Subject: Driverless 10 t platform vehicle

We move heavy steel fabrications between halls and an open yard. Today that ties up a forklift, a trailer and two drivers. We want a battery-powered, automatically guided cart with a flat deck instead, about ten a year for our own and our partners' sites.

It carries 10 t. Loads are up to 5.4 m long and 1.8 m wide and must lie wholly on the deck, which may be 800 mm high at most. A load's centre of gravity can lie 150 mm to either side, 400 mm fore or aft, and 500 mm above the deck. We lash loads or hold them with our 75 x 95 mm stakes.

It follows our magnetic track at about 30 m/min, up slopes of 3%, through gates 2.3 m wide. Between bays it must also move sideways and turn on the spot inside a 7.5 m circle, where the ground falls by 2%. The paving is old: the ground under one corner may lie 50 mm out of plane with the other three, and a single wheel may meet a 20 mm edge. It works in rain and frost.

Please keep to 48 V. It should run five hours, then recharge within eight from our 400 V, 16 A five-pole IEC 60309 leads. The battery must come out with our pallet trucks, whose forks measure 520 mm across. The empty vehicle has to hang from our 5 t crane.

People walk the same routes, so it must suit ISO 3691-4 and have a stop button at each corner.

The builder is a steel fabrication and machining shop. Ten a year won't pay for press tools or moulds, and two fitters assemble each vehicle under a hall crane. We expect a middle-priced product: cost matters, but downtime matters more.

---

**What ten tonnes does to one corner**

I allow 4.3 t for the empty vehicle, so 14.3 t laden. The axles stand 3.5 m apart and the corner supports 1.12 m apart. A load 400 mm off the middle puts 4.3/2 + 10 x (0.5 + 0.4/3.5) = 8.29 t on one axle. Its 150 mm side offset moves 1.5 t·m / 1.12 m = 1.34 t to one side. The worst corner carries 8.29/2 + 1.34 = 5.49 t.

**How it stands, steers and pulls**

| Choice | Taken | Rejected, at the brief's limits |
|---|---|---|
| Wheels | A pair at each corner, rolling round its steering axis | One wheel a corner: 5.49 t on a 300 x 150 tyre rated 3.8 t, and it scrubs when steered at rest |
| Uneven ground | Front axle fixed, rear axle rocking on a central pin | Rigid frame: on twisted paving one diagonal can take everything, 14.3/4 = 3.58 t a wheel, or 4.6 t with a shock factor of 1.3 |
| Driven corners | Two, on a diagonal | Both on one axle: when it moves sideways, the thrust acts 1.75 m from the middle |
| Battery | Sealed LiFePO4, 21.5 kWh, 170 kg | Lead-acid at about 30 Wh/kg: some 720 kg, which takes most of the crane's margin, and it gives off gas |

With pairs, the worst wheel carries 2.74 t, or 3.57 t with the shock factor, against 3.8 t.

**Fitting it all under a 730 mm deck**

The stack sets the height: tyres to 300 mm, slewing ring from 350 to 406, axle seats to 430, girders from 540 to 720, then 10 mm of deck plate. The girders are 120 x 180 x 8 boxes, 960 mm apart, so that the steering gearmotors can stand outside them. If all 10 t bears on one line at midspan, the moment is 98.1 kN x 3.5 m / 4 = 85.8 kNm. The two girders alone (418 cm³) then see 205 N/mm². With the load 150 mm to one side, one takes 0.5 + 0.15/0.96 = 66%, so 269 N/mm²; shock, own weight and weld fatigue are still to be calculated.

Each axle is a welded beam with two 20 mm webs. In the rounded knee, 400 mm from the pivot, the webs are 89.6 mm high. The worst corner gives 53.8 kN x 160 mm = 8.61 kNm there, or 161 N/mm² on the webs alone. The 80 mm pivot pin runs in two bronze bushes at 81.4 kN / (2 x 60 x 80) = 8.5 N/mm². The rear beam swings ±3.2°, which is 62 mm across the supports. A corner 50 mm out of plane, with one wheel on a 20 mm edge, needs 50 + 20/2 = 60 mm; 3° would give 59. The front beam is the same weldment with two more pins to lock it.

Within a corner, a cradle swings ±5.2° on two 50 mm trunnions. It shares the load between its wheels and allows 54 mm between them. At that same corner it needs 3.1° against the beam's lean and 1.9° for the edge; with only 3°, one wheel would briefly take the whole corner. A tyre then rises to 322 mm under the carrier plate, so the plate lies at 326.

**Torque at the axes**

| Axis | Needs | Gets |
|---|---|---|
| Steering, 4 | A 20 mm edge under the worst wheel: 26.9 kN x 0.576 x 0.299 m = 4,630 Nm, and 320 for 2% rolling; tyre scrub has yet to be measured | 5,200 Nm peak, 2,600 rated, through 125:1 and a 5:1 ring; the gearhead gives 1,040 of its 1,100 Nm |
| Traction, 4 wheels | 3% slope and 2% rolling: 140.3 kN x 0.05 = 7.0 kN | 4 x 375 Nm / 0.15 m = 10 kN rated, 20 kN peak |

Each driven wheel has its own motor, so the pair can roll in opposite directions as it steers. The range is ±140°; moving sideways takes 90°. Inductive switches and then steel pegs lie beyond that range.

**Cables through a turning corner**

The motor cables of a driven corner rise through the ring's bore, arch at 120 mm radius and lie loose in a trough beside the girder. Over the 1.27 m between their ties, 140° is 110° a metre, so I specify torsion cable for 180. This avoids slip rings. The drives' feeds and the signal trunks lie in two trays between the girders. There are no hoses.

**Pieces a fabrication shop can make ten times a year**

| Pieces | Material | Process | What it asks of the shape |
|---|---|---|---|
| Girders, channels, box posts | S355 sections | Sawn, drilled | Standard sections, square ends |
| Deck, bulkheads, axle and cradle plates | S355 plate | Laser-cut, welded | Flat outlines; bearing seats bored after welding |
| Skirt panels | DC01, 3 mm | Laser-cut, powder-coated | Flat, with hand slots |
| Cabinet, trays, troughs | DC01 | Laser-cut, folded | Simple U folds |
| Pins, trunnions, axles | 42CrMo4 | Turned, hardened; running seats ground | Round, held by keepers or screws |
| Bushes | Phosphor bronze | Turned | Flange takes side load |
| Idler hubs | Ductile iron | Sand-cast, turned | One core, stock on the seats |
| Steering pinions | 16MnCr5 | Hobbed, case-hardened | Broached splines |
| Scanner hoods, pinion guards | PA12 | Powder-printed | Free shapes without a mould |

**Bought parts**

Wheels, slewing rings, sealed wheel drives with brakes, steering gearmotors, taper bearings, battery, charger, controllers, scanners and safety radio are all bought.

**Building it and keeping it running**

The frame is welded upside down on its deck. The corners are built on the bench and bolted to the axle beams; then the frame is lowered onto both beams and pinned. Electrics, battery and panels follow.

A wheel drive comes out through its cheek after four screws, once its wheel is off and its cables are free. A steering gearmotor has 100 mm above it and needs 85 to lift out. The battery rails leave 547 mm between them for the 520 mm forks. A 20 mm lift clears the 12 mm outer stops.

**Against the brief**

- 10 t payload: wheels met at rest, 2.74 t of 3.8 t; overload test to follow. In motion it's too close to call: the assumed shock gives 3.57 t, and an estimate for braking while moving sideways down 2% gives 3.45 t. Before release, wheel loads must be measured and the girders calculated for shock, own weight and weld fatigue.
- Load's centre 500 mm above the deck: tipping isn't shown. At rest the lightest corner keeps 6.01/2 - 1.34 = 1.67 t; what braking sideways leaves of it must be calculated, then tested.
- Load area 5.4 x 1.8 m: met, 6.0 x 2.0 m, once the remote control is taken off the deck.
- Deck height 800 mm: met, 730 mm.
- Gate 2.3 m: met, 2.01 m over the panel screws. That leaves some 140 mm a side; ISO 3691-4 asks 500 or a hazard zone, to be agreed with the buyer.
- Sideways moves, and turning within 7.5 m: met in manual mode, 6.52 m over the scanner hoods; missed driverless. Does the buyer want scanners on both flanks, sunk far enough to pass the gate, or an attendant at the bays?
- Magnetic track at 30 m/min: speed met, 1,500/42 x π x 0.3 = 33.7; track following to be tested.
- 3% slope: met, 7.0 kN of 10.
- 50 mm out of plane: met, 50 mm of the rear beam's 62. A 20 mm edge at the same corner takes 60 mm, and 3.1 + 1.9 = 5.0° of the cradle's 5.2. That is unproven: 1 mm of error at the beam's stop face, 480 mm from the pivot, costs 2.3 mm, so tolerances must be worked out.
- 20 mm edge under one wheel: open from rest on level, dry paving. Traction needs 15.5 + 2.8 = 18.3 kN of the peak 20, but the rolling resistance is assumed and must be measured. If the most laden wheel is an idler, the driven ones carry only 57 kN and need a friction of 0.32; to be tested in the wet. Missed from rest on the 3% slope, which asks 22.5 kN. All four corners must be driven: the seven wheels off the edge carry 113 kN and need 22.5 / 113 = 0.20, to be tested in the wet too. It costs four wheel drives and two inverters. Their cable loops, one of them where the mains lead now runs, and their feeds, for which the cabinet has no gland, fuse or stud left, have still to be worked out.
- 48 V: met.
- Five hours: to be tested. Steady rolling takes 2.8 kN x 0.56 m/s = 1.6 kW at the wheels; the battery can average 4.3 kW.
- Eight-hour charge: 420 Ah / 70 A = 6 h at full current; the end of the charge is to be tested.
- 5 t crane: met at the estimated 4.3 t; weigh the first one.
- Stakes: met, pockets 80 x 100 mm clear, but with stakes in, loads can be 1.69 m wide at most; wider ones are lashed. Lashing: eight ribs, to be tested. Pallet truck, mains inlet and four corner stop buttons: met.
- Rain and frost, ISO 3691-4: to be tested and assessed.
- Price: not costed; parts and hours must be priced before release.
- Two fitters, downtime: no times yet; clock the assembly and a wheel drive's exchange on the first vehicle.

Weak spots, all still open:

- No scanner sees the flanks. Sideways moves and spot turns are therefore manual only, at 0.3 m/s, with an enabling switch held.
- An edge struck square by all four front wheels from rest would need 70.1 x 0.576 + 2.8 = 43 kN with the load centred, which it doesn't have; eight driven wheels would peak at 40. Does the buyer have such edges on the route? They would need ramps.
- Only half the wheels brake. Full braking is 4 x 16 x 42 / 0.15 = 17.9 kN on about 70 kN of wheel load, so it needs a friction of 0.26. With the load off centre, the front braked pair can carry as little as 16 kN and slips first. Stopping must be proved on wet paving. The same force must be spread over all eight wheels, with 8 Nm brakes: 17.9 / 140 = 0.13 overall, but 4.5 / 16 = 0.28 at the lightest pair, and more once braking takes weight off it, above all sideways. The scanners' fields must outreach the longest stop measured on wet paving.
- The rocking beam has no buffers and meets the girder steel on steel at 3.2°. It needs them, and lower stop faces on its webs to make room.
- The track sensors hang 45 mm above the ground. At the foot of a 3% slope, an edge leaves 45 - 17 - 20 = 8 mm, less tyre wear: they must be mounted higher.

The model that follows still has two driven corners, and brakes only there. It can't be released before drives and brakes are changed, the open points above are settled and the scanner fields are set; the flanks await the buyer's answer.

design.py (build123d, millimetres) builds the pieces and their assembly, and ends with product, the parts list, where each made piece names the folder of its shop programs. Its other words: bodies: what moves as one, the first standing still; joins: how the copies of a body hold; joints: a tree, each at 0 in the pose drawn; stops: copies that meet at the end of a range; couples: gears, screws, belts and cables; rolls: how it runs on the floor; cables: drawn only; order: each copy with the way it comes from, and how far; show: about six seconds of the product at work; along: threaded on before the wire is fixed; carries: the load of its use; yearly: how many are made in a year; spec: the ratings, loads, sizes and flows of such a product; drives: what moves each axis; tools: tool points with their payload. Part 1 of 5:

FILE: design.py
"""Heavy-load flat platform AGV for 10 t: welded frame, two axle beams, four steered twin-wheel modules."""

import math

from build123d import *


# ---------------------------------------------------------------- body; the front is at -y
LENGTH, WIDTH, HEIGHT, SKIRT = 6000, 2000, 730, 110
DECK_T = 10
UNDER_DECK = HEIGHT - DECK_T
BAND_H, BAND_FLANGE, BAND_T = 180, 70, 8  # cold-formed U to EN 10162 with parallel flanges, turned outward; without its bend radii
BAND_LOW, BAND_MID = UNDER_DECK - BAND_H, UNDER_DECK - BAND_H / 2
BAND_X, BAND_Y = WIDTH / 2 - BAND_FLANGE, LENGTH / 2 - BAND_FLANGE  # backs of the webs
CORNER, CORNER_T, CORNER_R = 200, 8, 20
JACK_T, DRAIN_D = 15, 20  # a jacking pad closes each corner post
POST_H = BAND_LOW - SKIRT
POST = (60, 100, 6, 12)  # box section: width, height, wall, corner radius
STRIP = (12, 30)  # flat bar beside the switch window
CENTRE_POST_W, CENTRE_POST_LEG, CENTRE_POST_T, CENTRE_POST_R = 400, 60, 6, 12
RIB_T, RIB_YS, RIB_HOLE, RIB_SNIPE, RIB_GAP = 12, (1450, 1550), 26, 15, 1.5  # snipes and gap clear the channel's bends and tolerance
POCKET, POCKET_H, POCKET_YS = (90, 110, 5, 10), 160, (1080, 2480)
POCKET_X = BAND_X - POCKET[0] / 2
POCKET_FLOOR_T, POCKET_DRAIN_D, POCKET_DRAIN_Y = 6, 16, 32  # the drain lies toward the vehicle's end, past the charger
LIFT_Y, LIFT_HOLE, LIFT_M = 1080, 110, 24
LIFT_HEAD_D, LIFT_HEAD_T, LIFT_BODY_D, LIFT_BODY_H = 100, 6, 80, 40
PLUG_D, PLUG_T, PLUG_STUD, PLUG_PIN_D, PLUG_PIN_PITCH = 56, 4, 26, 5, 40
FITTING_Z, FITTING_M, FITTING_PITCH = 640, 20, 1.5  # lamps screw into the band
STOP_Y, BUTTON_HOLE = 2715, 22.3  # IEC 60947-5-1 hole for 22 mm buttons
BUTTON_PLATE_D, BUTTON_PLATE_T, BUTTON_WAY = 64, 3, 44  # a button clamps 5 mm at most, so it sits in a thin plate over the web
SIDE_LAMP_Y, END_LAMP_X = -830, -480
RADIO_YS, RADIO_Z, RADIO_HOLE = (1990, 2200), 622, 20.5
RATING, RATING_AT = (165, 66, 1.5), (610, 625)
REMOTE_AT, REMOTE = (-835, -130), (90, 120, 24, 42)  # width, length, height of base and top

# ---------------------------------------------------------------- panels
PANEL_W, PANEL_H, PANEL_T, PANEL_GAP, PANEL_R = 700, 425, 3, 5, 4
PANEL_PITCH = PANEL_W + PANEL_GAP
PANEL_Z = BAND_LOW - PANEL_H / 2
PANEL_M, PANEL_HOLE, PANEL_INSET, PANEL_SCREW_V = 6, 7, 15, 190
PANEL_SCREW_ZS = (PANEL_Z - PANEL_SCREW_V, PANEL_Z + PANEL_SCREW_V)
END_PANEL_X, OUTER_BAY_Y = 495, 2510
BAYS = [-OUTER_BAY_Y + k * PANEL_PITCH for k in range(3)] + [OUTER_BAY_Y - k * PANEL_PITCH for k in (3, 2, 1, 0)]
WIDE_BAY_Y = (BAYS[2] + BAYS[3]) / 2  # cabinet on one side, battery on the other
WIDE_PANEL_W = BAYS[3] - BAYS[2] - PANEL_PITCH - PANEL_GAP
POST_YS = [y + PANEL_PITCH / 2 for y in BAYS[:3]] + [y - PANEL_PITCH / 2 for y in BAYS[3:]]
POST_SCREW = PANEL_GAP / 2 + PANEL_INSET
HAND_SLOT, HAND_U, HAND_V = (115, 50, 16), 170, 125
LOUVRE, LOUVRE_PITCH, LOUVRE_ROWS, LOUVRE_V = (265, 17, 4), (290, 29), 8, -45
SWITCH_WINDOW, CHARGER_WINDOW = ((218, 0), 204, 324), ((-170, 50), 280, 264)  # middle, width, height
INLET_NOTCH, LOW_HAND_V = ((246, PANEL_H / 2), 132, 280), -18

# ---------------------------------------------------------------- frame under the deck
GIRDER, GIRDER_X, GIRDER_HOLE = (120, 180, 8, 16), 480, 40
INSIDE, OUTSIDE = GIRDER_X - GIRDER[0] / 2, GIRDER_X + GIRDER[0] / 2
GIRDER_HOLES = [(s * y, FITTING_Z) for s in (-1, 1) for y in (STOP_Y, SIDE_LAMP_Y)]
GIRDER_DRAIN_Y = BAND_Y - 60
CROSS, CROSS_YS, VENT_D = (80, 120, 6, 12), (-590, 0, 590), 10
CROSS_Z, CROSS_LOW = UNDER_DECK - CROSS[1] / 2, UNDER_DECK - CROSS[1]
AXLE_Y, MODULE_X = 1750, 560
BULKHEAD_Y, BULKHEAD_T, BULKHEAD_H = 570, 8, 390  # one before and one behind each axle
WAY, WAY_X, BULKHEAD_WAY_Z, CLEVIS_WAY_Z = (116, 50, 12), 70, 572, 672  # cable openings
GROMMET_T, GROMMET_LIP = 3, 4
TRAY_W, TRAY_H, TRAY_T, TRAY_R = 120, 50, 2, 3
TRAY_L = 2 * (AXLE_Y - BULKHEAD_Y - BULKHEAD_T / 2 - 2 * GROMMET_T)
TRAY_MOUTH, TRAY_MOUTH_Y, TRAY_TIES, TRAY_TIE_PITCH = (540, 92, 15), -420, (30, 8), 150
# The four cables of a driven module rise on its steering axis, arch into a trough beside the girder, and turn back to the inverter
TROUGH, TROUGH_X, TROUGH_YS, EDGING = (70, 60), OUTSIDE + 38, (110, 640), (10, 2)  # width, height; its ends, from the axle; the rubber's reach and wall
TROUGH_L, TROUGH_Z = TROUGH_YS[1] - TROUGH_YS[0], CROSS_LOW - TROUGH[1]
BUNDLE = [(0, 8.4), (6.2, 0), (-6.2, 0), (0, -8.4)]  # encoder and brake, power, power, encoder and brake
LOOP_R, LOOP_Z = 120, TROUGH_Z + 18  # ten diameters
LOOP_ARCH, LOOP_LANDS, LOOP_TURN, LOOP_BACK = (MODULE_X, 0, 600), (570, 260, LOOP_Z), (590, 780, LOOP_Z), (805, 780, 408)  # the corners of its way; the arch clears the rocked beam
TIE_BAR, TIE_BAR_GAP, TIE_BAR_Y = (20, 10, 200), 13, 585  # the bundle is tied to a bar at each end, and nowhere between

# ---------------------------------------------------------------- axle beam and its pivot
PIVOT_Z, ROCK = 520, 3.2  # the rear beam is free over all of its swing, 62 mm across the track, so that no module is unloaded on twisted ground
WEB_T, WEB_Y = 20, 57  # inner face
WEB_CROWN, WEB_LAND, WEB_END = (300, 620), (390, 570), (760, 460)  # at the end of the swing the land lies flat under the girder
WEB_KNEE_R = 60
BEAM_PLATE_T, BEAM_PLATE = 12, (560, 170)
FLOOR_BEVEL = 8  # the beam's floor runs from seat to seat, and is bevelled for its two butt welds
BOSS_D, BOSS_L, BOSS_BORE, BOSS_GAP = 140, 174, 95, 0.4
BUSH_L, BUSH_FLANGE_D, BUSH_FLANGE_T, BUSH_PRESS = 60, 125, 6, 0.08
CLEVIS_PAD_D, CLEVIS_PAD_T, CLEVIS_PAD_STOCK, BEAM_PLAY = 130, 6, 8, 0.5  # the pads are faced to the beam's width on the welded frame
CLEVIS_T, CLEVIS_Y = 25, BOSS_L / 2 + BUSH_FLANGE_T + BEAM_PLAY + CLEVIS_PAD_T  # inner face
CLEVIS_LOW = [(INSIDE, 555), (300, 495), (80, 435)]
PIVOT_D, PIVOT_PLAY, LOCK_D, LOCK_PLAY, LOCK_AT = 80, 0.05, 40, 0.4, (230, 20)  # pivot H8/f7
BUSH_BORE = PIVOT_D + 0.12  # it closes to H8 as it is pressed in
PIN_L, PIN_HEAD, PIN_CHAMFER = 274, 20, 2
GREASE_M, GREASE_BORE, GREASE_CROSS = 10, 9, 6
KEEPER, KEEPER_BITE, KEEPER_PLAY, KEEPER_M, KEEPER_U, KEEPER_V = (110, 30, 8), 6, 0.3, 10, 40, 16
OUTRIGGER_YS = [*CROSS_YS] + [s * (AXLE_Y + y) for s in (-1, 1) for y in (-BULKHEAD_Y, -CLEVIS_Y - CLEVIS_T / 2, CLEVIS_Y + CLEVIS_T / 2, BULKHEAD_Y)]

# ---------------------------------------------------------------- steering
PLATE_T, PLATE_STOCK = 24, 25  # seat and carrier plate, faced on the ring's side
RING_Z, RING_H, RACE_H = 350, 56, 46
SEAT_Z = RING_Z + RING_H
SEAT_TOP = SEAT_Z + PLATE_T
RING_MODULE, RING_TEETH, STEER_TEETH, RING_BACKLASH = 5, 100, 20, 0.25
RING_BORE, RACEWAY_D, RING_M, RING_HOLE, RING_BOLTS, OUTER_PCD, INNER_PCD = 320, 404, 16, 17.5, 16, 446, 360
RING_SINK, RING_SEAT_D, RING_SEAT_BORE, RING_SPIGOT_D = 17, RACEWAY_D + 0.2, RING_BORE - 6, RACEWAY_D - 0.1  # each race is centred by a step of 1 mm
RING_PORT_ANGLE, RING_PORT_CROSS = 315, 4  # the raceway is greased through seat and inner race, between two bolts, from behind a side panel
STEER_REACH = RING_MODULE * (RING_TEETH + STEER_TEETH) / 2
STEER_ANGLE, ENCODER_ANGLE, STEER_RANGE = 60, 120, 140  # the gearmotor stands outside the girder, between two outriggers
SEAT_R, STEER_LOBE_R, ENCODER_LOBE_R, SEAT_BORE = 215, 102, 86, 90
STEER_FLANGE, STEER_PILOT, STEER_PCD, STEER_M = (190, 16), 115, 170, 12  # the pinion passes through the pilot's bore
STEER_H, STEER_MOTOR = 190, (100, 240)  # 100 mm under the deck, to be lifted out by 85; the motor's frame, and its reach from the shaft
SPLINES, SPLINE_BORE, SPLINE_D, SPLINE_W = 8, 42, 48, 8  # ISO 14, 8 x 42 x 48
STEER_COLLAR, STEER_SHOULDER, STEER_HUB, STEER_FACE = 58, 12, (70, 20), 42
STEER_PINION_L = STEER_HUB[1] + STEER_FACE
ENCODER_PILOT, ENCODER_PILOT_H, ENCODER_PCD, ENCODER_SHAFT, ENCODER_SHAFT_L = 36, 10, 48, 12, 25  # 58 mm clamping flange
ENCODER_DROP, ENCODER_FACE, ENCODER_HUB_D, ENCODER_HUB_H, ENCODER_FLAT, ENCODER_SET_Z, SET_M = 12, 16, 32, 28, 1, 18, 5
GUARD_R, GUARD_WALL, GUARD_H, GUARD_GAP, GUARD_LUG, GUARD_SCREW_V = 62.5, 3, 64, 3, (20, 4), 75  # a cup over each pinion
PEG_D, PEG_H, PEG_R, PEG_ANGLE, PEG_SPREAD, SWITCH_SPREAD, SWITCH_M = 44, 43, 135, 270, 168, 151, 12  # the switches trip at 142 degrees, the pegs meet at 149
PEG_THREAD, PEG_DRILLED = 29, 33  # the closed top is the switches' target
END_WASHER_D, END_WASHER_T, END_M = 58, 8, 10

# ---------------------------------------------------------------- carrier and pendulum cradle; v is up from the wheels' axis
WHEEL_D, WHEEL_W, RIM_D, WHEEL_INSET = 300, 150, 250, 20  # the rim reaches in over the hub's flange
WHEEL_R = WHEEL_D / 2
CARRIER_D, CARRIER_BORE, CARRIER_DRAIN = 480, 150, (120, 55)
CARRIER_V, SWING = RING_Z - PLATE_T - WHEEL_R, 5.2  # the cradle swings until a horn lies flat under the carrier plate: 54 mm between its wheels
LUG_Y, LUG_T, LUG_OUTLINE = 88, 25, [(150, CARRIER_V), (150, 150), (50, -55)]  # inner face
CRADLE_Y, CRADLE_T, CRADLE_V, HORN_XS = 122, 20, 85, (120, 80)  # inner face; where a horn's top and its foot begin
CHEEK_X, CHEEK_T, CHEEK = 165, 20, (304, 200, 15)  # inner face
SPOT_FACE, SPOT_ROOM = 1, 2  # seats of bush and trunnion are cut with their bores on the weldments
JIG_HOLE, LUG_JIG, CRADLE_JIG, CHEEK_JIG = 9, (80, 115), (120, 0), (102, 0)  # pins hold the plates in the welding jig
TRUNNION_D, TRUNNION_PLAY, TRUNNION_SEAT, TRUNNION_SEAT_PLAY = 50, 0.04, 70, 0.05  # H8/f7
TRUNNION_FLANGE, TRUNNION_PCD, TRUNNION_M = (120, 12), 98, 10
LUG_BORE, LUG_BUSH_PRESS, LUG_BUSH_BORE, LUG_BUSH_FLANGE_D = 60, 0.06, TRUNNION_D + 0.08, 70
SHIM_D, SHIM_T, CRADLE_PLAY = 62, 1, 0.2  # DIN 988; the shims are chosen for this play
LUG_SEAT_Y, TRUNNION_Y = LUG_Y + LUG_T - SPOT_FACE, CRADLE_Y + CRADLE_T - SPOT_FACE

# ---------------------------------------------------------------- wheel drives and idler hubs
MOTOR_D, MOTOR_TAIL_X, MOTOR_PILOT, MOTOR_FLANGE, MOTOR_M = 150, 12, 160, (250, 180, 16), 16  # the drive is drawn out through the cheek
MOTOR_SCREWS = [(u * 102, v * 70) for u in (-1, 1) for v in (-1, 1)]  # outside the wheel's flange
AXLE_D, AXLE_PLAY, JOURNAL_PLAY, AXLE_END, AXLE_PITCH, AXLE_RELIEF = 70, 0.03, 0.02, 340, 2, (57, 5)
AXLE_SLOT = (CHEEK_X - KEEPER[2] - 0.4, CHEEK_X + 1)  # a side load presses one keeper onto its cheek before it can lift the other
BEARING_BORE, BEARING_OD, BEARING_T, CONE_W, CUP_W = 60, 110, 23.75, 22, 19  # ISO 355, 30212
INNER_BEARING_X, OUTER_BEARING_X = 206, 300  # their inboard ends
NUT_X, NUT_D, NUT_H = OUTER_BEARING_X + BEARING_T, 80, 11  # DIN 981, KM12
SEAL_W = 12  # DIN 3760, 70 x 110
HUB_X, HUB_L, HUB_PILOT, HUB_PLAY, HUB_WAIST, CUP_PRESS = 191, 160, 140, 0.04, 98, 0.05
FLANGE_X, FLANGE_T, FLANGE_D, DISC_T = 224, 20, 214, 18
WHEEL_X = FLANGE_X + FLANGE_T
WHEEL_PCD, WHEEL_M, WHEEL_BOLTS = 180, 16, 6
CAP_T, CAP_SPIGOT, CAP_PLAY, CAP_PCD, CAP_M, CAP_SCREWS = 6, 9, 0.2, 125, 6, 3
CAP_RING, CAP_GROOVE_D, CAP_GROOVE = (105, 3), 105.2, (-6.5, -2.5)  # the O-ring is squeezed by a fifth
CAP_X = HUB_X + HUB_L

# ---------------------------------------------------------------- battery
# A pallet truck with forks 520 wide lifts the pack over the low outer stops and draws it out between its rails
PACK, PACK_X, BATTERY_Y, BATTERY_PLAY, PACK_LIFT = (800, 625, 295), -370, -WIDE_BAY_Y, 3, 20
PACK_FOOT, PACK_M, PACK_HOLE = (40, 6), 10, 17  # a flange at its outer end; the holes take up the play between the stops
PACK_BOLTS = [(-(PACK[0] + PACK_FOOT[0]) / 2, s * 292) for s in (-1, 1)]
RAIL, RAIL_T, RAIL_ENDS = 50, 8, (-860, 510)
RAIL_Y = PACK[1] / 2 + BATTERY_PLAY + RAIL_T  # the angle's heel
PACK_STOP, GUIDE_L, GUIDE_ANGLE = (40, 12, 34), 76, 15  # a block of flat bar, upright behind the pack and flat before it; the rails' flared mouth
HANGER = (60, 40, 4, 8)
BATTERY_PLUG = (-680, 200, 450)  # where the leads leave it, just behind the battery panel

# ---------------------------------------------------------------- cabinet; u runs along the side, v up, w out of the back wall
CABINET_W, CABINET_H, CABINET_D, CABINET_T, CABINET_R = 600, 360, 338, 2, 3
CABINET_Y, CABINET_Z = -320, 300
MOUNT_D, MOUNT_H, MOUNT_M, MOUNT_STUD = 50, 50, 10, 28  # rubber mounts
MOUNT_U, MOUNT_VS = 245, (-85, 120)
STRAP_W, STRAP_T, STRAP_ZS = 60, 12, (190, 595)
CABINET_X = OUTSIDE + STRAP_T + MOUNT_H
FRONT_T, FRONT_RIM, GASKET_T, GASKET_GAP = 4, 20, 4, 2.8
DOOR_BOSS_D, DOOR_BOSS_L, DOOR_BOSS_HEAD, DOOR_THREAD, DOOR_DRILLED = 10, 14, 13, 10, 13  # blind; its head stops the door at 30% squeeze
DOOR_T, DOOR_R, DOOR_L, DOOR_H, DOOR_LEG, DOOR_M = 3, 4, CABINET_W - 2, 370, 24, 5
DOOR_W = CABINET_D + FRONT_T + GASKET_GAP + DOOR_T  # its outer face
DOOR_SCREWS = [(u * (CABINET_W - FRONT_RIM) / 2, v * (CABINET_H - FRONT_RIM - 4) / 2) for u in (-1, 1) for v in (-1, 1)]
PILOT_LAMPS, DOOR_STOP, KEY_SWITCH, BREATHER = [(-245, 135), (-245, 85)], (-170, 115), (-85, 135), (-90, -135)
ISOLATOR_W = 295
HINGE_D, HINGE_L, HINGE_PIN, HINGE_LEAF, HINGE_V = 12, 60, (7, 20), (28, 3), 115  # the door stays on two lift-off hinges
DOOR_SWING = 140.7  # the stop button's head then lies on the switch panel
TIE_MOUNT, LOOM_D, LOOM_ON_DOOR, LOOM_ON_WALL = (20, 20, 5), 10, (-208, 110), (120, 270)  # u, v on the door; v, w on the side wall; the loom hangs slack between them
GLANDS = {12: (15, 8, 21, 7), 25: (30, 10, 28, 17), 40: (53, 15, 46, 28)}  # EN 62444, by thread: flats, thread length, height, widest cable
GLAND_M, POWER_GLAND_M, EARTH_GLAND_M, GLAND_V = 25, 40, 12, -148
GLAND_US, POWER_GLAND_US = (-192, -68, 206, 254), (-254, -130, -6, 69, 144)
NUT_M10_H, STUD_SEAL_T, STUD_HOLE = 8.4, 1.5, 10.5
BACK_PLATE, BACK_PLATE_V, BACK_PLATE_W = (540, 275, 5), 18, CABINET_T + STUD_SEAL_T + NUT_M10_H
UNITS_W = BACK_PLATE_W + BACK_PLATE[2]
EAR, EAR_T, UNIT_M = 14, 4, 5
UNITS = {  # middle, size
    "plc": ((-163, 102), (100, 90, 75)), "safety": ((-40, 102), (80, 90, 110)), "relay": ((56, 102), (45, 90, 110)), "computer": ((162, 102), (100, 90, 60)),
    "terminals": ((-55, 8), (360, 50, 50)), "contactor": ((210, 8), (66, 60, 80)),
    "converter": ((-155, -78), (110, 70, 45)), "fuse": ((165, -78), (90, 40, 45)),
}
SIGNAL_WAYS = 68  # of 5.2 mm: 52 for the two trunks, 12 for the door, 4 spare
SHELF, SHELF_T, SHELF_R, SHELF_W = (520, 160, 20), 3, 4, 245  # length, width, legs; it holds the power fuses clear of the floor, just behind the door
SHELF_V = CABINET_T + SHELF[2] - CABINET_H / 2
FUSE_PITCH, FUSE_STUD_V, MINUS_PITCH, STUD_D = 36, 25.5, 54, 16  # bolt-down fuses of 68 x 19 on M8 studs
SHELF_UNITS = {  # middle, size; y runs back from the door
    "branches": ((-196, -35), (90, 60, 50)), "drives": ((-21, -35), (5 * FUSE_PITCH, 80, 30)), "standing": ((168, -35), (3 * FUSE_PITCH, 80, 30)),
    "minus": ((-47, 55), (7 * MINUS_PITCH, 30, 16)),
}
BOARD, BOARD_AT, BOARD_HOLE, STANDOFF_H = (150, 76, 2), (5, -76), 3.2, 10
BOARD_SUPPLY, BOARD_INPUTS, BOARD_OUTPUTS = (-56, 26), (15, 29), [(8 + 19 * k, -29) for k in range(-2, 3)]  # its terminals
BOARD_HOLES = [(u * (BOARD[0] / 2 - 5), v * (BOARD[1] / 2 - 5)) for u in (-1, 1) for v in (-1, 1)]

# ---------------------------------------------------------------- units on the bulkheads
DRIVE_M = 6
INVERTER_AT, INVERTER = (250, 430), (220, 170, 80)
STEER_DRIVE_AT, SIGNAL_BOX_AT, SMALL_UNIT = (270, 620), (-270, 620), (200, 120, 60)
HORN_AT, HORN = (-270, 430), (90, 90, 50)
INVERTER_SCREWS = [(u * 90, v * (INVERTER[1] + EAR) / 2) for u in (-1, 1) for v in (-1, 1)]
TRACK_PLATE, TRACK_LOW, TRACK_BOLTS, TRACK_SLOT = (130, 350, 6), 45, [(-35, 360), (35, 360)], 30
TRACK_SENSOR, TRACK_SCREW_U = (165, 30, 25), 50
CHARGER, CHARGER_AT = (210, 250, 320), (980, 980, 380)  # width, height, depth; middle of its face
CHARGER_SCREWS, CHARGER_M = [(w, v) for w in (-60, -280) for v in (-95, 95)], 8
BRACKET_T = 6
CHARGER_BRACKET = [(-320, -135), (10, -135), (10, BAND_LOW - CHARGER_AT[2]), (-180, BAND_LOW - CHARGER_AT[2]), (-180, UNDER_DECK - CHARGER_AT[2]), (-320, UNDER_DECK - CHARGER_AT[2])]
INLET_AT, INLET_BOX = (946, 2745, 470), (90, 130, 90)  # IEC 60309 inlet, 16 A, on its closed terminal box
INLET_PLATE, INLET_PITCH, INLET_ENTRIES, EARTH_AT = (110, 200), (66, 100), (-18, 25), (25, -110)  # mains and earth leave the box downward

# ---------------------------------------------------------------- scanner; v is up from the ground, w out from the spacer
SPACER, SPACER_V, SCANNER_CABLE = (110, 100, 15), 243, 26
SCANNER, SCANNER_V, SCAN_Z = (120, 88, 112), 244, 156
SCANNER_SCREWS = [(u, v) for u in (-40, 40) for v in (-28, 28)]
HOOD_WALL, HOOD_PLAY, HOOD_TOP, HOOD_FRONT, HOOD_BEVEL = 5, 0.1, 300, 135, (55, 36)
BRIM_R, BRIM_W, BRIM_Z, BRIM_EDGE, BRIM_RISE = 160, 85, 170, 10, 30
DISH_R, DISH_W, DISH_Z, DISH_H, DISH_FLOOR = 130, 95, 118, 24, (90, 104)
HOOD_STRUT = (10, 32)
HOOD_BACK, HOOD_WINDOW, HOOD_SCREWS = -6, (34, 26, 220), [(20, 275), (20, 225)]
CROWN_SCREW_W, CROWN_BOSS_D, CROWN_BLEND = 35, 14, 8

LOW = (Align.CENTER, Align.CENTER, Align.MIN)
HIGH = (Align.CENTER, Align.CENTER, Align.MAX)
FLIP, TURN = Rot(180, 0, 0), Rot(0, 0, 180)
FACE_SIDE = Location(Plane((0, 0, 0), x_dir=(0, 1, 0), z_dir=(1, 0, 0)))  # z points to +x, y up
FACE_FRONT = Location(Plane.XZ)  # z points to -y, y up


# ================================================================ patterns and sketches
def polar(radius, angle):
    return radius * math.cos(math.radians(angle)), radius * math.sin(math.radians(angle))


def bolt_circle(pcd, count, start=0, at=(0, 0)):
    return [(at[0] + x, at[1] + y) for x, y in (polar(pcd / 2, start + 360 * k / count) for k in range(count))]


def keeper_holes(d, at=(0, 0), side=1):
    return [(at[0] + u, at[1] + side * (d / 2 - KEEPER_BITE + KEEPER_V)) for u in (-KEEPER_U, KEEPER_U)]


def ears(size, at=(0, 0)):
    return [(at[0] + s * (size[0] + EAR) / 2, at[1]) for s in (-1, 1)]


def panel_screws(width):
    return [(s * (width / 2 - PANEL_INSET), v) for s in (-1, 1) for v in (-PANEL_SCREW_V, PANEL_SCREW_V)]


def landing(x, height, angle):
    """How high a stop face is at x from its pivot, to lie flat at that height when it has swung by the angle."""
    return (height - x * math.sin(math.radians(angle))) / math.cos(math.radians(angle))


def mirrored(right):
    """A symmetric outline from its right half, listed downward."""
    return [(-x, v) for x, v in right] + right[::-1]


def mesh_angle(direction, teeth, pinion_teeth):
    """How far a pinion in that direction from its wheel is turned to mesh."""
    return direction + 180 + (180 + direction * teeth) / pinion_teeth


STEER_AT, ENCODER_AT = polar(STEER_REACH, STEER_ANGLE), polar(STEER_REACH, ENCODER_ANGLE)
SEAT_LOBES = [(0, 0, SEAT_R), (*STEER_AT, STEER_LOBE_R), (*ENCODER_AT, ENCODER_LOBE_R)]
RING_PORT = polar(INNER_PCD / 2, RING_PORT_ANGLE)
OUTER_BOLTS, INNER_BOLTS = bolt_circle(OUTER_PCD, RING_BOLTS), bolt_circle(INNER_PCD, RING_BOLTS, 180 / RING_BOLTS)
STEER_SCREWS, ENCODER_SCREWS, TRUNNION_SCREWS = bolt_circle(STEER_PCD, 4, 45), bolt_circle(ENCODER_PCD, 3), bolt_circle(TRUNNION_PCD, 4, 45)
STEER_TAPS = bolt_circle(STEER_PCD, 4, STEER_ANGLE + 45, STEER_AT)
GUARD_SCREWS = [(0, s * GUARD_SCREW_V) for s in (-1, 1)]
GUARD_TAPS = [p for angle in (STEER_ANGLE, ENCODER_ANGLE) for p in bolt_circle(2 * GUARD_SCREW_V, 2, angle + 90, polar(STEER_REACH, angle))]
CARRIER_PEG, CARRIER_DRAINS = polar(PEG_R, PEG_ANGLE), [(u * CARRIER_DRAIN[0], v * CARRIER_DRAIN[1]) for u in (-1, 1) for v in (-1, 1)]
SEAT_PEGS = [polar(PEG_R, PEG_ANGLE + s * PEG_SPREAD) for s in (-1, 1)]
SWITCHES = [polar(PEG_R, PEG_ANGLE + s * SWITCH_SPREAD) for s in (-1, 1)]
WHEEL_HOLES, CAP_HOLES = bolt_circle(WHEEL_PCD, WHEEL_BOLTS), bolt_circle(CAP_PCD, CAP_SCREWS)
LOCKS = [(s * LOCK_AT[0], LOCK_AT[1]) for s in (-1, 1)]
CLEVIS_TAPS = keeper_holes(PIVOT_D) + [p for at in LOCKS for p in keeper_holes(LOCK_D, at)]
MOUNTS = [(s * MOUNT_U, v) for s in (-1, 1) for v in MOUNT_VS]
UNIT_SCREWS = [p for at, size in UNITS.values() for p in ears(size, at)]
SHELF_SCREWS = [p for at, size in SHELF_UNITS.values() for p in ears(size, at)]
SHELF_TAPS = [(x, -y) for x, y in SHELF_SCREWS]  # it is folded upside down
STANDOFFS = [(BOARD_AT[0] + u, BOARD_AT[1] + v) for u, v in BOARD_HOLES]
INVERTER_TAPS = [(INVERTER_AT[0] + u, INVERTER_AT[1] + v) for u, v in INVERTER_SCREWS]
SMALL_UNIT_TAPS, HORN_TAPS = ears(SMALL_UNIT, STEER_DRIVE_AT) + ears(SMALL_UNIT, SIGNAL_BOX_AT), ears(HORN, HORN_AT)
BULKHEAD_TAPS = [(u, z - UNDER_DECK) for u, z in INVERTER_TAPS + SMALL_UNIT_TAPS + HORN_TAPS + TRACK_BOLTS]
INLET_SCREWS = [(u * INLET_PITCH[0] / 2, v * INLET_PITCH[1] / 2) for u in (-1, 1) for v in (-1, 1)]
CENTRE_POST_TAPS = [(z - SKIRT - POST_H / 2, s * (END_PANEL_X - PANEL_W / 2 + PANEL_INSET)) for s in (-1, 1) for z in PANEL_SCREW_ZS]


def box_section(w, h, wall, r):
    with BuildSketch() as section:
        RectangleRounded(w, h, r)
        RectangleRounded(w - 2 * wall, h - 2 * wall, r - wall, mode=Mode.SUBTRACT)
    return section.sketch


def band_section():
    with BuildSketch() as section:
        Rectangle(BAND_H, BAND_FLANGE, align=(Align.CENTER, Align.MIN))
        with Locations((0, BAND_T)):
            Rectangle(BAND_H - 2 * BAND_T, BAND_FLANGE, align=(Align.CENTER, Align.MIN), mode=Mode.SUBTRACT)
    return section.sketch


def folded_section(width, leg, t, r):
    """A folded U across x, its back on z = 0 and its legs up."""
    with BuildSketch(Plane.YZ) as section:
        with Locations((0, leg)):
            RectangleRounded(width, 2 * leg, r + t)
            RectangleRounded(width - 2 * t, 2 * (leg - t), r, mode=Mode.SUBTRACT)
        Rectangle(width, leg, align=(Align.CENTER, Align.MIN), mode=Mode.INTERSECT)
    return section.sketch


def half_section(points):
    """What is revolved about z, from (diameter, z) points."""
    with BuildSketch(Plane.XZ) as section:
        Polygon(*[(d / 2, z) for d, z in points], align=None)
    return section.sketch


def lobed_outline(lobes):
    """Circles (x, y, radius), listed anticlockwise, joined by their tangents."""
    normals = []
    for (x0, y0, r0), (x1, y1, r1) in zip(lobes, lobes[1:] + lobes[:1]):
        normals.append(math.degrees(math.atan2(y1 - y0, x1 - x0) - math.acos((r0 - r1) / math.hypot(x1 - x0, y1 - y0))))
    with BuildSketch() as outline:
        with BuildLine():
            arcs = [CenterArc((x, y), r, normals[k - 1], (normals[k] - normals[k - 1]) % 360) for k, (x, y, r) in enumerate(lobes)]
            for a, b in zip(arcs, arcs[1:] + arcs[:1]):
                Line(a @ 1, b @ 0)
        make_face()
    return outline.sketch


def gear_outline(module, teeth, backlash):
    """Involute teeth of 20 degrees, one of them on +x."""
    pitch = module * teeth / 2
    base, tip, root = pitch * math.cos(math.radians(20)), pitch + module, pitch - 1.25 * module
    involute = lambda r: math.degrees(math.tan(a := math.acos(min(base / r, 1))) - a)
    half = lambda r: 90 / teeth - math.degrees(backlash / 2 / pitch) + involute(pitch) - involute(r)
    blend = module * (0.35 + 4 / teeth)  # the fillet that a hob leaves
    foot, start = root + blend, max(base, root + blend)
    toe = half(foot) + math.degrees(0.37 * module / root)
    radii = [start, start + 0.4 * (tip - start), tip]
    with BuildLine() as tooth:
        for s in (-1, 1):
            ThreePointArc(*[polar(r, s * half(r)) for r in radii])
            RadiusArc(polar(foot, s * half(foot)), polar(root, s * toe), s * blend)
            if base > foot:
                Line(polar(foot, s * half(base)), polar(base, s * half(base)))
        RadiusArc(polar(tip, -half(tip)), polar(tip, half(tip)), -tip)
        RadiusArc(polar(root, toe), polar(root, 360 / teeth - toe), -root)
    return Face(Wire([edge.rotate(Axis.Z, 360 * k / teeth) for k in range(teeth) for edge in tooth.edges()]))


# ================================================================ frame
def make_deck():
    with BuildPart() as deck:
        with BuildSketch():
            RectangleRounded(WIDTH, LENGTH, CORNER_R)
            for y in POCKET_YS:
                with GridLocations(2 * POCKET_X, 2 * y, 2, 2):
                    RectangleRounded(POCKET[0] - 2 * POCKET[2], POCKET[1] - 2 * POCKET[2], POCKET[3] - POCKET[2], mode=Mode.SUBTRACT)
            with GridLocations(2 * GIRDER_X, 2 * LIFT_Y, 2, 2):
                Circle(LIFT_HOLE / 2, mode=Mode.SUBTRACT)
        extrude(amount=DECK_T)
    return deck.part


SIDE_BAND_TAPS = [(FITTING_Z - BAND_MID, SIDE_LAMP_Y)]
SIDE_BAND_HOLES = [(FITTING_Z - BAND_MID, s * STOP_Y, BUTTON_WAY) for s in (-1, 1)] + [(RADIO_Z - BAND_MID, y, RADIO_HOLE) for y in RADIO_YS]
END_BAND_TAPS = [(FITTING_Z - BAND_MID, END_LAMP_X)]


def make_side_channel():
    with BuildPart() as channel:
        extrude(band_section(), LENGTH / 2 - CORNER, dir=(0, 0, 1), both=True)
        with BuildSketch(Plane.XZ):
            with Locations(*SIDE_BAND_TAPS):
                Circle(FITTING_M / 2)
            for u, v, d in SIDE_BAND_HOLES:
                with Locations((u, v)):
                    Circle(d / 2)
        extrude(amount=-BAND_T, mode=Mode.SUBTRACT)
    return channel.part


def make_button_plate():
    with BuildPart() as plate:
        Cylinder(BUTTON_PLATE_D / 2, BUTTON_PLATE_T, align=LOW)
        Hole(BUTTON_HOLE / 2)
    return plate.part


def make_end_channel():
    with BuildPart() as channel:
        extrude(band_section(), WIDTH / 2 - CORNER, dir=(0, 0, 1), both=True)
        with BuildSketch(Plane.XZ):
            with Locations(*END_BAND_TAPS):
                Circle(FITTING_M / 2)
        extrude(amount=-BAND_T, mode=Mode.SUBTRACT)
    return channel.part


def corner_taps(hand):
    """Mouth and outward direction of each panel thread in a front corner post."""
    side = (LENGTH - CORNER) / 2 - (OUTER_BAY_Y + PANEL_W / 2 - PANEL_INSET)
    end = END_PANEL_X + PANEL_W / 2 - PANEL_INSET - (WIDTH - CORNER) / 2
    return [tap for z in PANEL_SCREW_ZS for tap in (((hand * CORNER / 2, side, z - SKIRT), (hand, 0, 0)), ((hand * end, -CORNER / 2, z - SKIRT), (0, -1, 0)))]


def post_taps(depth, ys):
    return [((depth / 2, y, z - SKIRT), (1, 0, 0)) for y in ys for z in PANEL_SCREW_ZS]


def tapped_post(section, height, taps, foot=0):
    with BuildPart() as post:
        extrude(Pos(0, 0, foot) * box_section(*section), height - foot, dir=(0, 0, 1))
        with Locations(*[Location(Plane(mouth, z_dir=out)) for mouth, out in taps]):
            Cylinder(PANEL_M / 2, 2 * section[2], align=HIGH, mode=Mode.SUBTRACT)
    return post.part


CORNER_TUBE = (CORNER, CORNER, CORNER_T, CORNER_R)
SIDE_POST_TAPS, CABINET_POST_TAPS = post_taps(POST[0], (-POST_SCREW, POST_SCREW)), post_taps(POST[0], (POST_SCREW,))
STRIP_TAPS = post_taps(STRIP[0], (0,))


def make_left_corner_post():
    return tapped_post(CORNER_TUBE, UNDER_DECK - SKIRT, corner_taps(1), JACK_T)


def make_right_corner_post():
    return tapped_post(CORNER_TUBE, UNDER_DECK - SKIRT, corner_taps(-1), JACK_T)


def make_side_post():
    return tapped_post(POST, POST_H, SIDE_POST_TAPS)


def make_cabinet_post():
    return tapped_post(POST, POST_H, CABINET_POST_TAPS)


def make_window_strip():
    with BuildPart() as strip:
        Box(*STRIP, POST_H, align=LOW)
        with Locations(*[Location(Plane(mouth, z_dir=out)) for mouth, out in STRIP_TAPS]):
            Hole(PANEL_M / 2)
    return strip.part


def make_jacking_pad():
    with BuildPart() as pad:
        with BuildSketch():
            RectangleRounded(CORNER, CORNER, CORNER_R)
            Circle(DRAIN_D / 2, mode=Mode.SUBTRACT)
        extrude(amount=JACK_T)
    return pad.part


def make_centre_post():
    with BuildPart() as post:
        extrude(folded_section(CENTRE_POST_W, CENTRE_POST_LEG, CENTRE_POST_T, CENTRE_POST_R), POST_H / 2, both=True)
        with Locations(*CENTRE_POST_TAPS):
            Hole(PANEL_M / 2)
        with Locations((SPACER_V - SKIRT - POST_H / 2, 0)):  # behind the scanner
            Hole(SCANNER_CABLE / 2)
            with Locations(*[(v, u) for u, v in SCANNER_SCREWS]):
                Hole(3.3)
    return post.part


def make_girder():
    with BuildPart() as girder:
        extrude(box_section(*GIRDER), BAND_Y, dir=(0, 0, 1), both=True)
        with Locations(*[Pos(0, GIRDER[1] / 2, s * LIFT_Y) * Rot(-90, 0, 0) for s in (-1, 1)]):
            Cylinder(LIFT_BODY_D / 2, 2 * GIRDER[2], align=HIGH, mode=Mode.SUBTRACT)
        with Locations(*[Pos(0, z - BAND_MID, y) * Rot(0, 90, 0) for y, z in GIRDER_HOLES]):  # cable ways
            Hole(GIRDER_HOLE / 2)
        with Locations(*[Pos(0, -GIRDER[1] / 2, s * GIRDER_DRAIN_Y) * Rot(90, 0, 0) for s in (-1, 1)]):
            Cylinder(VENT_D / 2, 2 * GIRDER[2], align=HIGH, mode=Mode.SUBTRACT)
    return girder.part


def make_cross_member():
    with BuildPart() as member:
        extrude(box_section(*CROSS), INSIDE, dir=(0, 0, 1), both=True)
        with Locations(Pos(0, -CROSS[1] / 2) * Rot(90, 0, 0)):  # vent
            Cylinder(VENT_D / 2, 2 * CROSS[2], align=HIGH, mode=Mode.SUBTRACT)
    return member.part


def make_outrigger():
    with BuildPart() as member:
        extrude(box_section(*CROSS), (BAND_X - OUTSIDE) / 2, dir=(0, 0, 1), both=True)
        with Locations(Pos(0, -CROSS[1] / 2) * Rot(90, 0, 0)):  # vent
            Cylinder(VENT_D / 2, 2 * CROSS[2], align=HIGH, mode=Mode.SUBTRACT)
    return member.part


def make_stake_pocket():
    with BuildPart() as pocket:
        extrude(box_section(*POCKET), POCKET_H, dir=(0, 0, 1))
    return pocket.part


def make_pocket_floor():
    with BuildPart() as floor:
        with BuildSketch():
            RectangleRounded(*POCKET[:2], POCKET[3])
            with Locations((0, POCKET_DRAIN_Y)):
                Circle(POCKET_DRAIN_D / 2, mode=Mode.SUBTRACT)
        extrude(amount=POCKET_FLOOR_T)
    return floor.part


def make_lashing_rib():
    w, h = BAND_FLANGE - BAND_T, BAND_H - 2 * BAND_T - RIB_GAP
    with BuildPart() as rib:
        with BuildSketch() as outline:
            Rectangle(w, h, align=Align.MIN)
            chamfer(outline.vertices().group_by(Axis.X)[0], RIB_SNIPE)
            with Locations((w / 2, FITTING_Z - BAND_LOW - BAND_T)):
                Circle(RIB_HOLE / 2, mode=Mode.SUBTRACT)
        extrude(amount=RIB_T)
    return rib.part


LIFT_BOSS = [(LIFT_BODY_D - 2.3, -LIFT_BODY_H), (LIFT_BODY_D - 0.3, 1 - LIFT_BODY_H), (LIFT_BODY_D - 0.3, 0), (LIFT_HEAD_D, 0), (LIFT_HEAD_D, LIFT_HEAD_T)]


def make_lifting_boss():
    with BuildPart() as boss:
        revolve(half_section([(LIFT_M, -LIFT_BODY_H), *LIFT_BOSS, (LIFT_M, LIFT_HEAD_T)]), Axis.Z)
    return boss.part


PLUG_RELIEF = (19.6, 6)


def make_lifting_plug():
    d, w = PLUG_RELIEF
    with BuildPart() as plug:
        revolve(half_section([(0, -PLUG_STUD), (LIFT_M - 4, -PLUG_STUD), (LIFT_M, 2 - PLUG_STUD), (LIFT_M, -w), (d, -w), (d, 0), (PLUG_D, 0), (PLUG_D, PLUG_T), (0, PLUG_T)]), Axis.Z)
        with GridLocations(PLUG_PIN_PITCH, 0, 2, 1):  # for a pin spanner
            Hole(PLUG_PIN_D / 2)
    return plug.part


def make_clevis_plate():
    with BuildPart() as plate:
        with BuildSketch():
            Polygon(*mirrored([(x, z - PIVOT_Z) for x, z in [(INSIDE, UNDER_DECK), *CLEVIS_LOW]]), align=None)
            with Locations(*[(s * WAY_X, CLEVIS_WAY_Z - PIVOT_Z) for s in (-1, 1)]):
                RectangleRounded(*WAY, mode=Mode.SUBTRACT)
        extrude(amount=CLEVIS_T)
        Hole(PIVOT_D / 2)
        with Locations(*LOCKS):
            Hole(LOCK_D / 2)
        with Locations(*CLEVIS_TAPS):
            Hole(KEEPER_M / 2)
    return plate.part


def make_clevis_pad():
    with BuildPart() as pad:
        Cylinder(CLEVIS_PAD_D / 2, CLEVIS_PAD_T, align=LOW)
        chamfer(pad.edges().group_by(Axis.Z)[-1], 1)
        Hole(PIVOT_D / 2)
    return pad.part


def make_bulkhead():
    with BuildPart() as plate:
        with BuildSketch() as outline:
            Rectangle(2 * INSIDE, BULKHEAD_H, align=(Align.CENTER, Align.MAX))
            fillet(outline.vertices().group_by(Axis.Y)[0], 40)
            with Locations(*[(s * WAY_X, BULKHEAD_WAY_Z - UNDER_DECK) for s in (-1, 1)]):
                RectangleRounded(*WAY, mode=Mode.SUBTRACT)
        extrude(amount=BULKHEAD_T)
        with Locations(*BULKHEAD_TAPS):
            Hole(DRIVE_M / 2)
    return plate.part


def make_cable_tray():
    with BuildPart() as tray:
        extrude(folded_section(TRAY_W, TRAY_H, TRAY_T, TRAY_R), TRAY_L / 2, both=True)
        with BuildSketch():
            with Locations((TRAY_MOUTH_Y, 0)):
                RectangleRounded(*TRAY_MOUTH)
            with Locations(*[(k * TRAY_TIE_PITCH, 0) for k in range(-7, 8) if abs(k * TRAY_TIE_PITCH - TRAY_MOUTH_Y) > TRAY_MOUTH[0] / 2 + TRAY_TIES[0]]):
                with GridLocations(0, TRAY_W / 2, 1, 2):  # for cable ties, and to drain
                    SlotOverall(*TRAY_TIES)
        extrude(amount=TRAY_T, mode=Mode.SUBTRACT)
    return tray.part


def make_loop_trough():
    with BuildPart() as trough:
        extrude(folded_section(*TROUGH, TRAY_T, TRAY_R), TROUGH_L / 2, both=True)
    return trough.part


def make_tie_bar():
    with BuildPart() as bar:
        Box(*TIE_BAR)
    return bar.part


def make_battery_hanger():
    with BuildPart() as hanger:
        extrude(box_section(*HANGER), POST_H, dir=(0, 0, 1))
    return hanger.part


RAIL_L, RAIL_MID = RAIL_ENDS[1] - RAIL_ENDS[0], sum(RAIL_ENDS) / 2


def rail_taps(hand):
    x, y = PACK_BOLTS[1]
    return [(RAIL_Y - y, hand * (PACK_X + x - RAIL_MID))]


def battery_rail(hand):
    with BuildPart() as rail:
        with BuildSketch():
            Rectangle(RAIL, RAIL_T, align=Align.MIN)
            Rectangle(RAIL_T, RAIL, align=Align.MIN)
        extrude(amount=RAIL_L / 2, both=True)
        with BuildSketch(Plane.XZ):
            with Locations(*rail_taps(hand)):
                Circle(PACK_M / 2)
        extrude(amount=-RAIL_T, mode=Mode.SUBTRACT)
    return rail.part


def make_front_battery_rail():
    return battery_rail(1)


def make_rear_battery_rail():
    return battery_rail(-1)


def make_battery_stop():
    with BuildPart() as stop:
        Box(*PACK_STOP)
    return stop.part


def make_battery_guide():
    """Flat bar; its mitred end, at z = 0, carries on the rail's upright leg."""
    with BuildPart() as guide:
        with BuildSketch(Plane.XZ):
            mitre = RAIL_T / 2 * math.tan(math.radians(GUIDE_ANGLE))
            Polygon((-RAIL_T / 2, mitre), (RAIL_T / 2, -mitre), (RAIL_T / 2, GUIDE_L), (-RAIL_T / 2, GUIDE_L), align=None)
        extrude(amount=RAIL / 2, both=True)
    return guide.part


def make_cabinet_strap():
    with BuildPart() as strap:
        with Locations((0, sum(STRAP_ZS) / 2 - CABINET_Z)):
            Box(STRAP_W, STRAP_ZS[1] - STRAP_ZS[0], STRAP_T, align=LOW)
        with Locations(*[(0, v) for v in MOUNT_VS]):
            Hole(MOUNT_M / 2)
    return strap.part


def make_charger_bracket():
    with BuildPart() as bracket:
        with BuildSketch():
            Polygon(*CHARGER_BRACKET, align=None)
        extrude(amount=BRACKET_T)
        with Locations(*CHARGER_SCREWS):
            Hole((CHARGER_M + 1) / 2)
    return bracket.part


def make_inlet_bracket():
    with BuildPart() as bracket:
        with BuildSketch() as outline:
            with Locations((0, INLET_BOX[1] / 2)):
                Rectangle(*INLET_PLATE, align=(Align.CENTER, Align.MAX))
            fillet(outline.vertices().group_by(Axis.X)[0], 10)
        extrude(amount=BRACKET_T)
        with Locations(*INLET_SCREWS):
            Hole((UNIT_M + 1) / 2)
        with Locations(EARTH_AT):
            Hole(UNIT_M / 2)
    return bracket.part


def make_rating_plate():
    with BuildPart() as plate:
        with BuildSketch():
            RectangleRounded(*RATING[:2], 4)
        extrude(amount=RATING[2])
    return plate.part


# ================================================================ panels
HAND_SLOTS = [(-HAND_U, HAND_V), (HAND_U, HAND_V)]


def skirt_panel(width=PANEL_W, hand_slots=HAND_SLOTS, window=None, louvres=False):
    with BuildPart() as panel:
        with BuildSketch():
            RectangleRounded(width, PANEL_H, PANEL_R)
            with Locations(*hand_slots):
                RectangleRounded(*HAND_SLOT, mode=Mode.SUBTRACT)
            if window:
                with Locations(window[0]):
                    RectangleRounded(*window[1:], 8, mode=Mode.SUBTRACT)
            if louvres:
                with Locations((0, LOUVRE_V)):
                    with GridLocations(*LOUVRE_PITCH, 2, LOUVRE_ROWS):
                        RectangleRounded(*LOUVRE, mode=Mode.SUBTRACT)
        extrude(amount=PANEL_T)
        with Locations(*panel_screws(width)):
            Hole(PANEL_HOLE / 2)
    return panel.part


def make_plain_panel():
    return skirt_panel()


def make_louvred_panel():
    return skirt_panel(louvres=True)


def make_switch_panel():
    return skirt_panel(hand_slots=HAND_SLOTS[:1], window=SWITCH_WINDOW)


def make_charger_panel():
    return skirt_panel(hand_slots=HAND_SLOTS[1:], window=CHARGER_WINDOW)


def make_inlet_panel():
    return skirt_panel(hand_slots=[HAND_SLOTS[0], (HAND_U, LOW_HAND_V)], window=INLET_NOTCH)


def make_battery_panel():
    return skirt_panel(WIDE_PANEL_W)


# ================================================================ axle beam
def make_beam_web():
    with BuildPart() as web:
        with BuildSketch() as outline:
            crown, *end = [(x, z - PIVOT_Z) for x, z in (WEB_CROWN, WEB_END, (WEB_END[0], SEAT_TOP))]
            Polygon(*mirrored([crown, *[(x, landing(x, BAND_LOW - PIVOT_Z, ROCK)) for x in WEB_LAND], *end]), align=None)
            fillet([v for v in outline.vertices() if math.isclose(abs(v.X), WEB_LAND[0])], WEB_KNEE_R)
        extrude(amount=WEB_T)
        Hole((BOSS_D + BOSS_GAP) / 2)
        with Locations(*LOCKS):
            Hole(LOCK_D / 2)
    return web.part


def make_beam_plate():
    with BuildPart() as plate:
        with BuildSketch():
            RectangleRounded(*BEAM_PLATE, 10)
        extrude(amount=BEAM_PLATE_T)
    return plate.part


def make_beam_floor():
    seat = lobed_outline(SEAT_LOBES)
    with BuildPart() as floor:
        with BuildSketch():
            Rectangle(2 * MODULE_X, BEAM_PLATE[1])
            with PolarLocations(MODULE_X, 2):
                add(seat, mode=Mode.SUBTRACT)
        extrude(amount=BEAM_PLATE_T)
        chamfer(floor.edges().group_by(Axis.Z)[-1].filter_by(Axis.X, reverse=True), FLOOR_BEVEL)
    return floor.part


def chamfered_tube(outside, bore, length, c=1):
    return [(bore + 2 * c, 0), (outside - 2 * c, 0), (outside, c), (outside, length - c), (outside - 2 * c, length), (bore + 2 * c, length), (bore, length - c), (bore, c)]


def make_pivot_boss():
    with BuildPart() as boss:
        revolve(half_section(chamfered_tube(BOSS_D, BOSS_BORE, BOSS_L)), Axis.Z)
    return boss.part

def bush_profiles(outside, bore, length, flange_d):
    """Outside and inside of a flanged bush, from its leading end; the flange stands on z = 0."""
    return ([(outside - 1.2, -length), (outside, 2 - length), (outside, 0), (flange_d, 0), (flange_d, BUSH_FLANGE_T)],
            [(bore + 2, -length), (bore, 1 - length), (bore, BUSH_FLANGE_T - 1), (bore + 2, BUSH_FLANGE_T)])


PIVOT_BUSH = bush_profiles(BOSS_BORE + BUSH_PRESS, BUSH_BORE, BUSH_L, BUSH_FLANGE_D)
LUG_BUSH = bush_profiles(LUG_BORE + LUG_BUSH_PRESS, LUG_BUSH_BORE, LUG_T - SPOT_FACE, LUG_BUSH_FLANGE_D)


def flanged_bush(outside, inside):
    with BuildPart() as bush:
        revolve(half_section(outside + inside[::-1]), Axis.Z)
    return bush.part


def make_pivot_bush():
    return flanged_bush(*PIVOT_BUSH)


PIN_ENDS = (PIN_HEAD - PIN_L, PIN_HEAD)  # from the clevis plate's outer face
PIN_MIDDLE = -CLEVIS_Y - CLEVIS_T
KEEPER_SLOT = KEEPER[2] + KEEPER_PLAY


def kept_pin(d, play, greased=False):
    with BuildPart() as pin:
        with Locations((0, 0, PIN_HEAD)):
            Cylinder((d - play) / 2, PIN_L, align=HIGH)
        chamfer(pin.edges().filter_by(GeomType.CIRCLE), PIN_CHAMFER)
        with Locations((0, d / 2 - KEEPER_BITE, KEEPER[2] / 2)):
            Box(d, d, KEEPER_SLOT, align=(Align.CENTER, Align.MIN, Align.CENTER), mode=Mode.SUBTRACT)
        if greased:  # the grease comes out between the two bushes
            with Locations((0, 0, PIN_HEAD)):
                Cylinder(GREASE_M / 2, 12, align=HIGH, mode=Mode.SUBTRACT)
                Cylinder(GREASE_BORE / 2, PIN_HEAD - GREASE_END, align=HIGH, mode=Mode.SUBTRACT)
            with Locations(Pos(0, 0, GREASE_AT) * Rot(0, 90, 0)):
                Cylinder(GREASE_CROSS / 2, d, align=LOW, mode=Mode.SUBTRACT)
    return pin.part


GREASE_AT, GREASE_END = PIN_MIDDLE + 24, PIN_MIDDLE + 20


def make_pivot_pin():
    return kept_pin(PIVOT_D, PIVOT_PLAY, greased=True)


def make_lock_pin():
    return kept_pin(LOCK_D, LOCK_PLAY)


def make_keeper():
    with BuildPart() as keeper:
        with BuildSketch():
            RectangleRounded(*KEEPER[:2], 4, align=(Align.CENTER, Align.MIN))
        extrude(amount=KEEPER[2])
        with Locations((-KEEPER_U, KEEPER_V), (KEEPER_U, KEEPER_V)):
            Hole((KEEPER_M + 1) / 2)
    return keeper.part


def around(at, points):
    return [(at[0] + x, at[1] + y) for x, y in points]


def make_module_seat():
    with BuildPart() as seat:
        extrude(lobed_outline(SEAT_LOBES), PLATE_STOCK, dir=(0, 0, 1))
        with BuildSketch():
            Circle(RING_SEAT_D / 2)
            Circle(RING_SEAT_BORE / 2, mode=Mode.SUBTRACT)
        extrude(amount=PLATE_STOCK - PLATE_T, mode=Mode.SUBTRACT)
        Hole(SEAT_BORE / 2)
        for d, places in ((RING_HOLE, INNER_BOLTS + SEAT_PEGS), (SWITCH_M, SWITCHES), (STEER_PILOT, [STEER_AT]), (STEER_M, STEER_TAPS),
                          (ENCODER_PILOT, [ENCODER_AT]), (4.5, around(ENCODER_AT, ENCODER_SCREWS)), (CAP_M, GUARD_TAPS), (GREASE_M, [RING_PORT])):
            with Locations(*places):
                Hole(d / 2)
    return seat.part


def make_stop_peg():
    with BuildPart() as peg:
        Cylinder(PEG_D / 2, PEG_H, align=LOW)
        chamfer(peg.edges().filter_by(GeomType.CIRCLE), 1)
        Cylinder(RING_M / 2, PEG_THREAD, align=LOW, mode=Mode.SUBTRACT)
        Cylinder((RING_M - 2) / 2, PEG_DRILLED, align=LOW, mode=Mode.SUBTRACT)
    return peg.part


def make_pinion_guard():
    """It hangs from z = 0 round a pinion; the slewing ring lies toward -x."""
    tips = RING_MODULE * (RING_TEETH + 2) / 2
    with BuildPart() as guard:
        Cylinder(GUARD_R + GUARD_WALL, GUARD_H, align=HIGH)
        with BuildSketch():
            SlotCenterToCenter(2 * GUARD_SCREW_V, GUARD_LUG[0], rotation=90)
        extrude(amount=-GUARD_LUG[1])
        Cylinder(GUARD_R, GUARD_H - GUARD_WALL, align=HIGH, mode=Mode.SUBTRACT)
        with Locations((-STEER_REACH, 0)):
            Cylinder(tips + GUARD_GAP, GUARD_H - GUARD_WALL, align=HIGH, mode=Mode.SUBTRACT)
            Cylinder(CARRIER_D / 2 + GUARD_GAP, GUARD_H, align=HIGH, mode=Mode.SUBTRACT)
        with Locations(*GUARD_SCREWS):
            Hole(3.5)
    return guard.part


# ================================================================ gears
def make_steering_pinion():
    with BuildPart() as pinion:
        Cylinder(STEER_HUB[0] / 2, STEER_HUB[1], align=LOW)
        extrude(Pos(0, 0, STEER_HUB[1]) * gear_outline(RING_MODULE, STEER_TEETH, RING_BACKLASH), STEER_FACE, dir=(0, 0, 1))
        Hole(SPLINE_BORE / 2)
        with Locations((0, 0, 0), Pos(0, 0, STEER_PINION_L) * FLIP):
            Cone(SPLINE_BORE / 2 + 0.5, SPLINE_BORE / 2, 0.5, align=LOW, mode=Mode.SUBTRACT)
        with PolarLocations(0, SPLINES):
            Box(SPLINE_D / 2, SPLINE_W, STEER_PINION_L, align=(Align.MIN, Align.CENTER, Align.MIN), mode=Mode.SUBTRACT)
    return pinion.part


def make_encoder_pinion():
    with BuildPart() as pinion:
        Cylinder(ENCODER_HUB_D / 2, ENCODER_HUB_H, align=LOW)
        extrude(Pos(0, 0, ENCODER_HUB_H) * gear_outline(RING_MODULE, STEER_TEETH, RING_BACKLASH), ENCODER_FACE, dir=(0, 0, 1))
        Hole(ENCODER_SHAFT / 2)
        with Locations(Pos(0, 0, ENCODER_SET_Z) * Rot(0, 90, 0)):
            Cylinder(SET_M / 2, ENCODER_HUB_D, align=LOW, mode=Mode.SUBTRACT)
    return pinion.part


END_SINK_D = 22.4  # ISO 10642 M10


def make_end_washer():
    with BuildPart() as washer:
        Cylinder(END_WASHER_D / 2, END_WASHER_T, align=LOW)
        with Locations((0, 0, END_WASHER_T)):
            CounterSinkHole((END_M + 1) / 2, END_SINK_D / 2, counter_sink_angle=90)
    return washer.part


# ================================================================ carrier, cradle and hubs
def make_carrier_plate():
    with BuildPart() as plate:
        Cylinder(CARRIER_D / 2, PLATE_T, align=LOW)
        Cylinder(RING_SPIGOT_D / 2, PLATE_STOCK, align=LOW)
        Hole(CARRIER_BORE / 2)
        with Locations(*OUTER_BOLTS):
            Hole(RING_M / 2)
        with Locations(CARRIER_PEG):
            Hole(RING_HOLE / 2)
        with Locations(*CARRIER_DRAINS):
            Hole(VENT_D / 2)
    return plate.part


def jig_holes(at):
    return [(s * at[0], at[1]) for s in (-1, 1)]


def spot_faced(outline, t, bore, seat, jig):
    """A plate with a bore at its origin, and a wider seat, cut with some room, on its upper face."""
    with BuildPart() as plate:
        extrude(outline, t, dir=(0, 0, 1))
        with Locations((0, 0, t)):
            CounterBoreHole(bore / 2, (seat + SPOT_ROOM) / 2, SPOT_FACE)
        with Locations(*jig_holes(jig)):
            Hole(JIG_HOLE / 2)
    return plate.part


def make_pendulum_lug():
    with BuildSketch() as outline:
        Polygon(*mirrored(LUG_OUTLINE), align=None)
        fillet(outline.vertices().group_by(Axis.Y)[0], 40)
    return spot_faced(outline.sketch, LUG_T, LUG_BORE, LUG_BUSH_FLANGE_D, LUG_JIG)


def make_pendulum_bush():
    return flanged_bush(*LUG_BUSH)
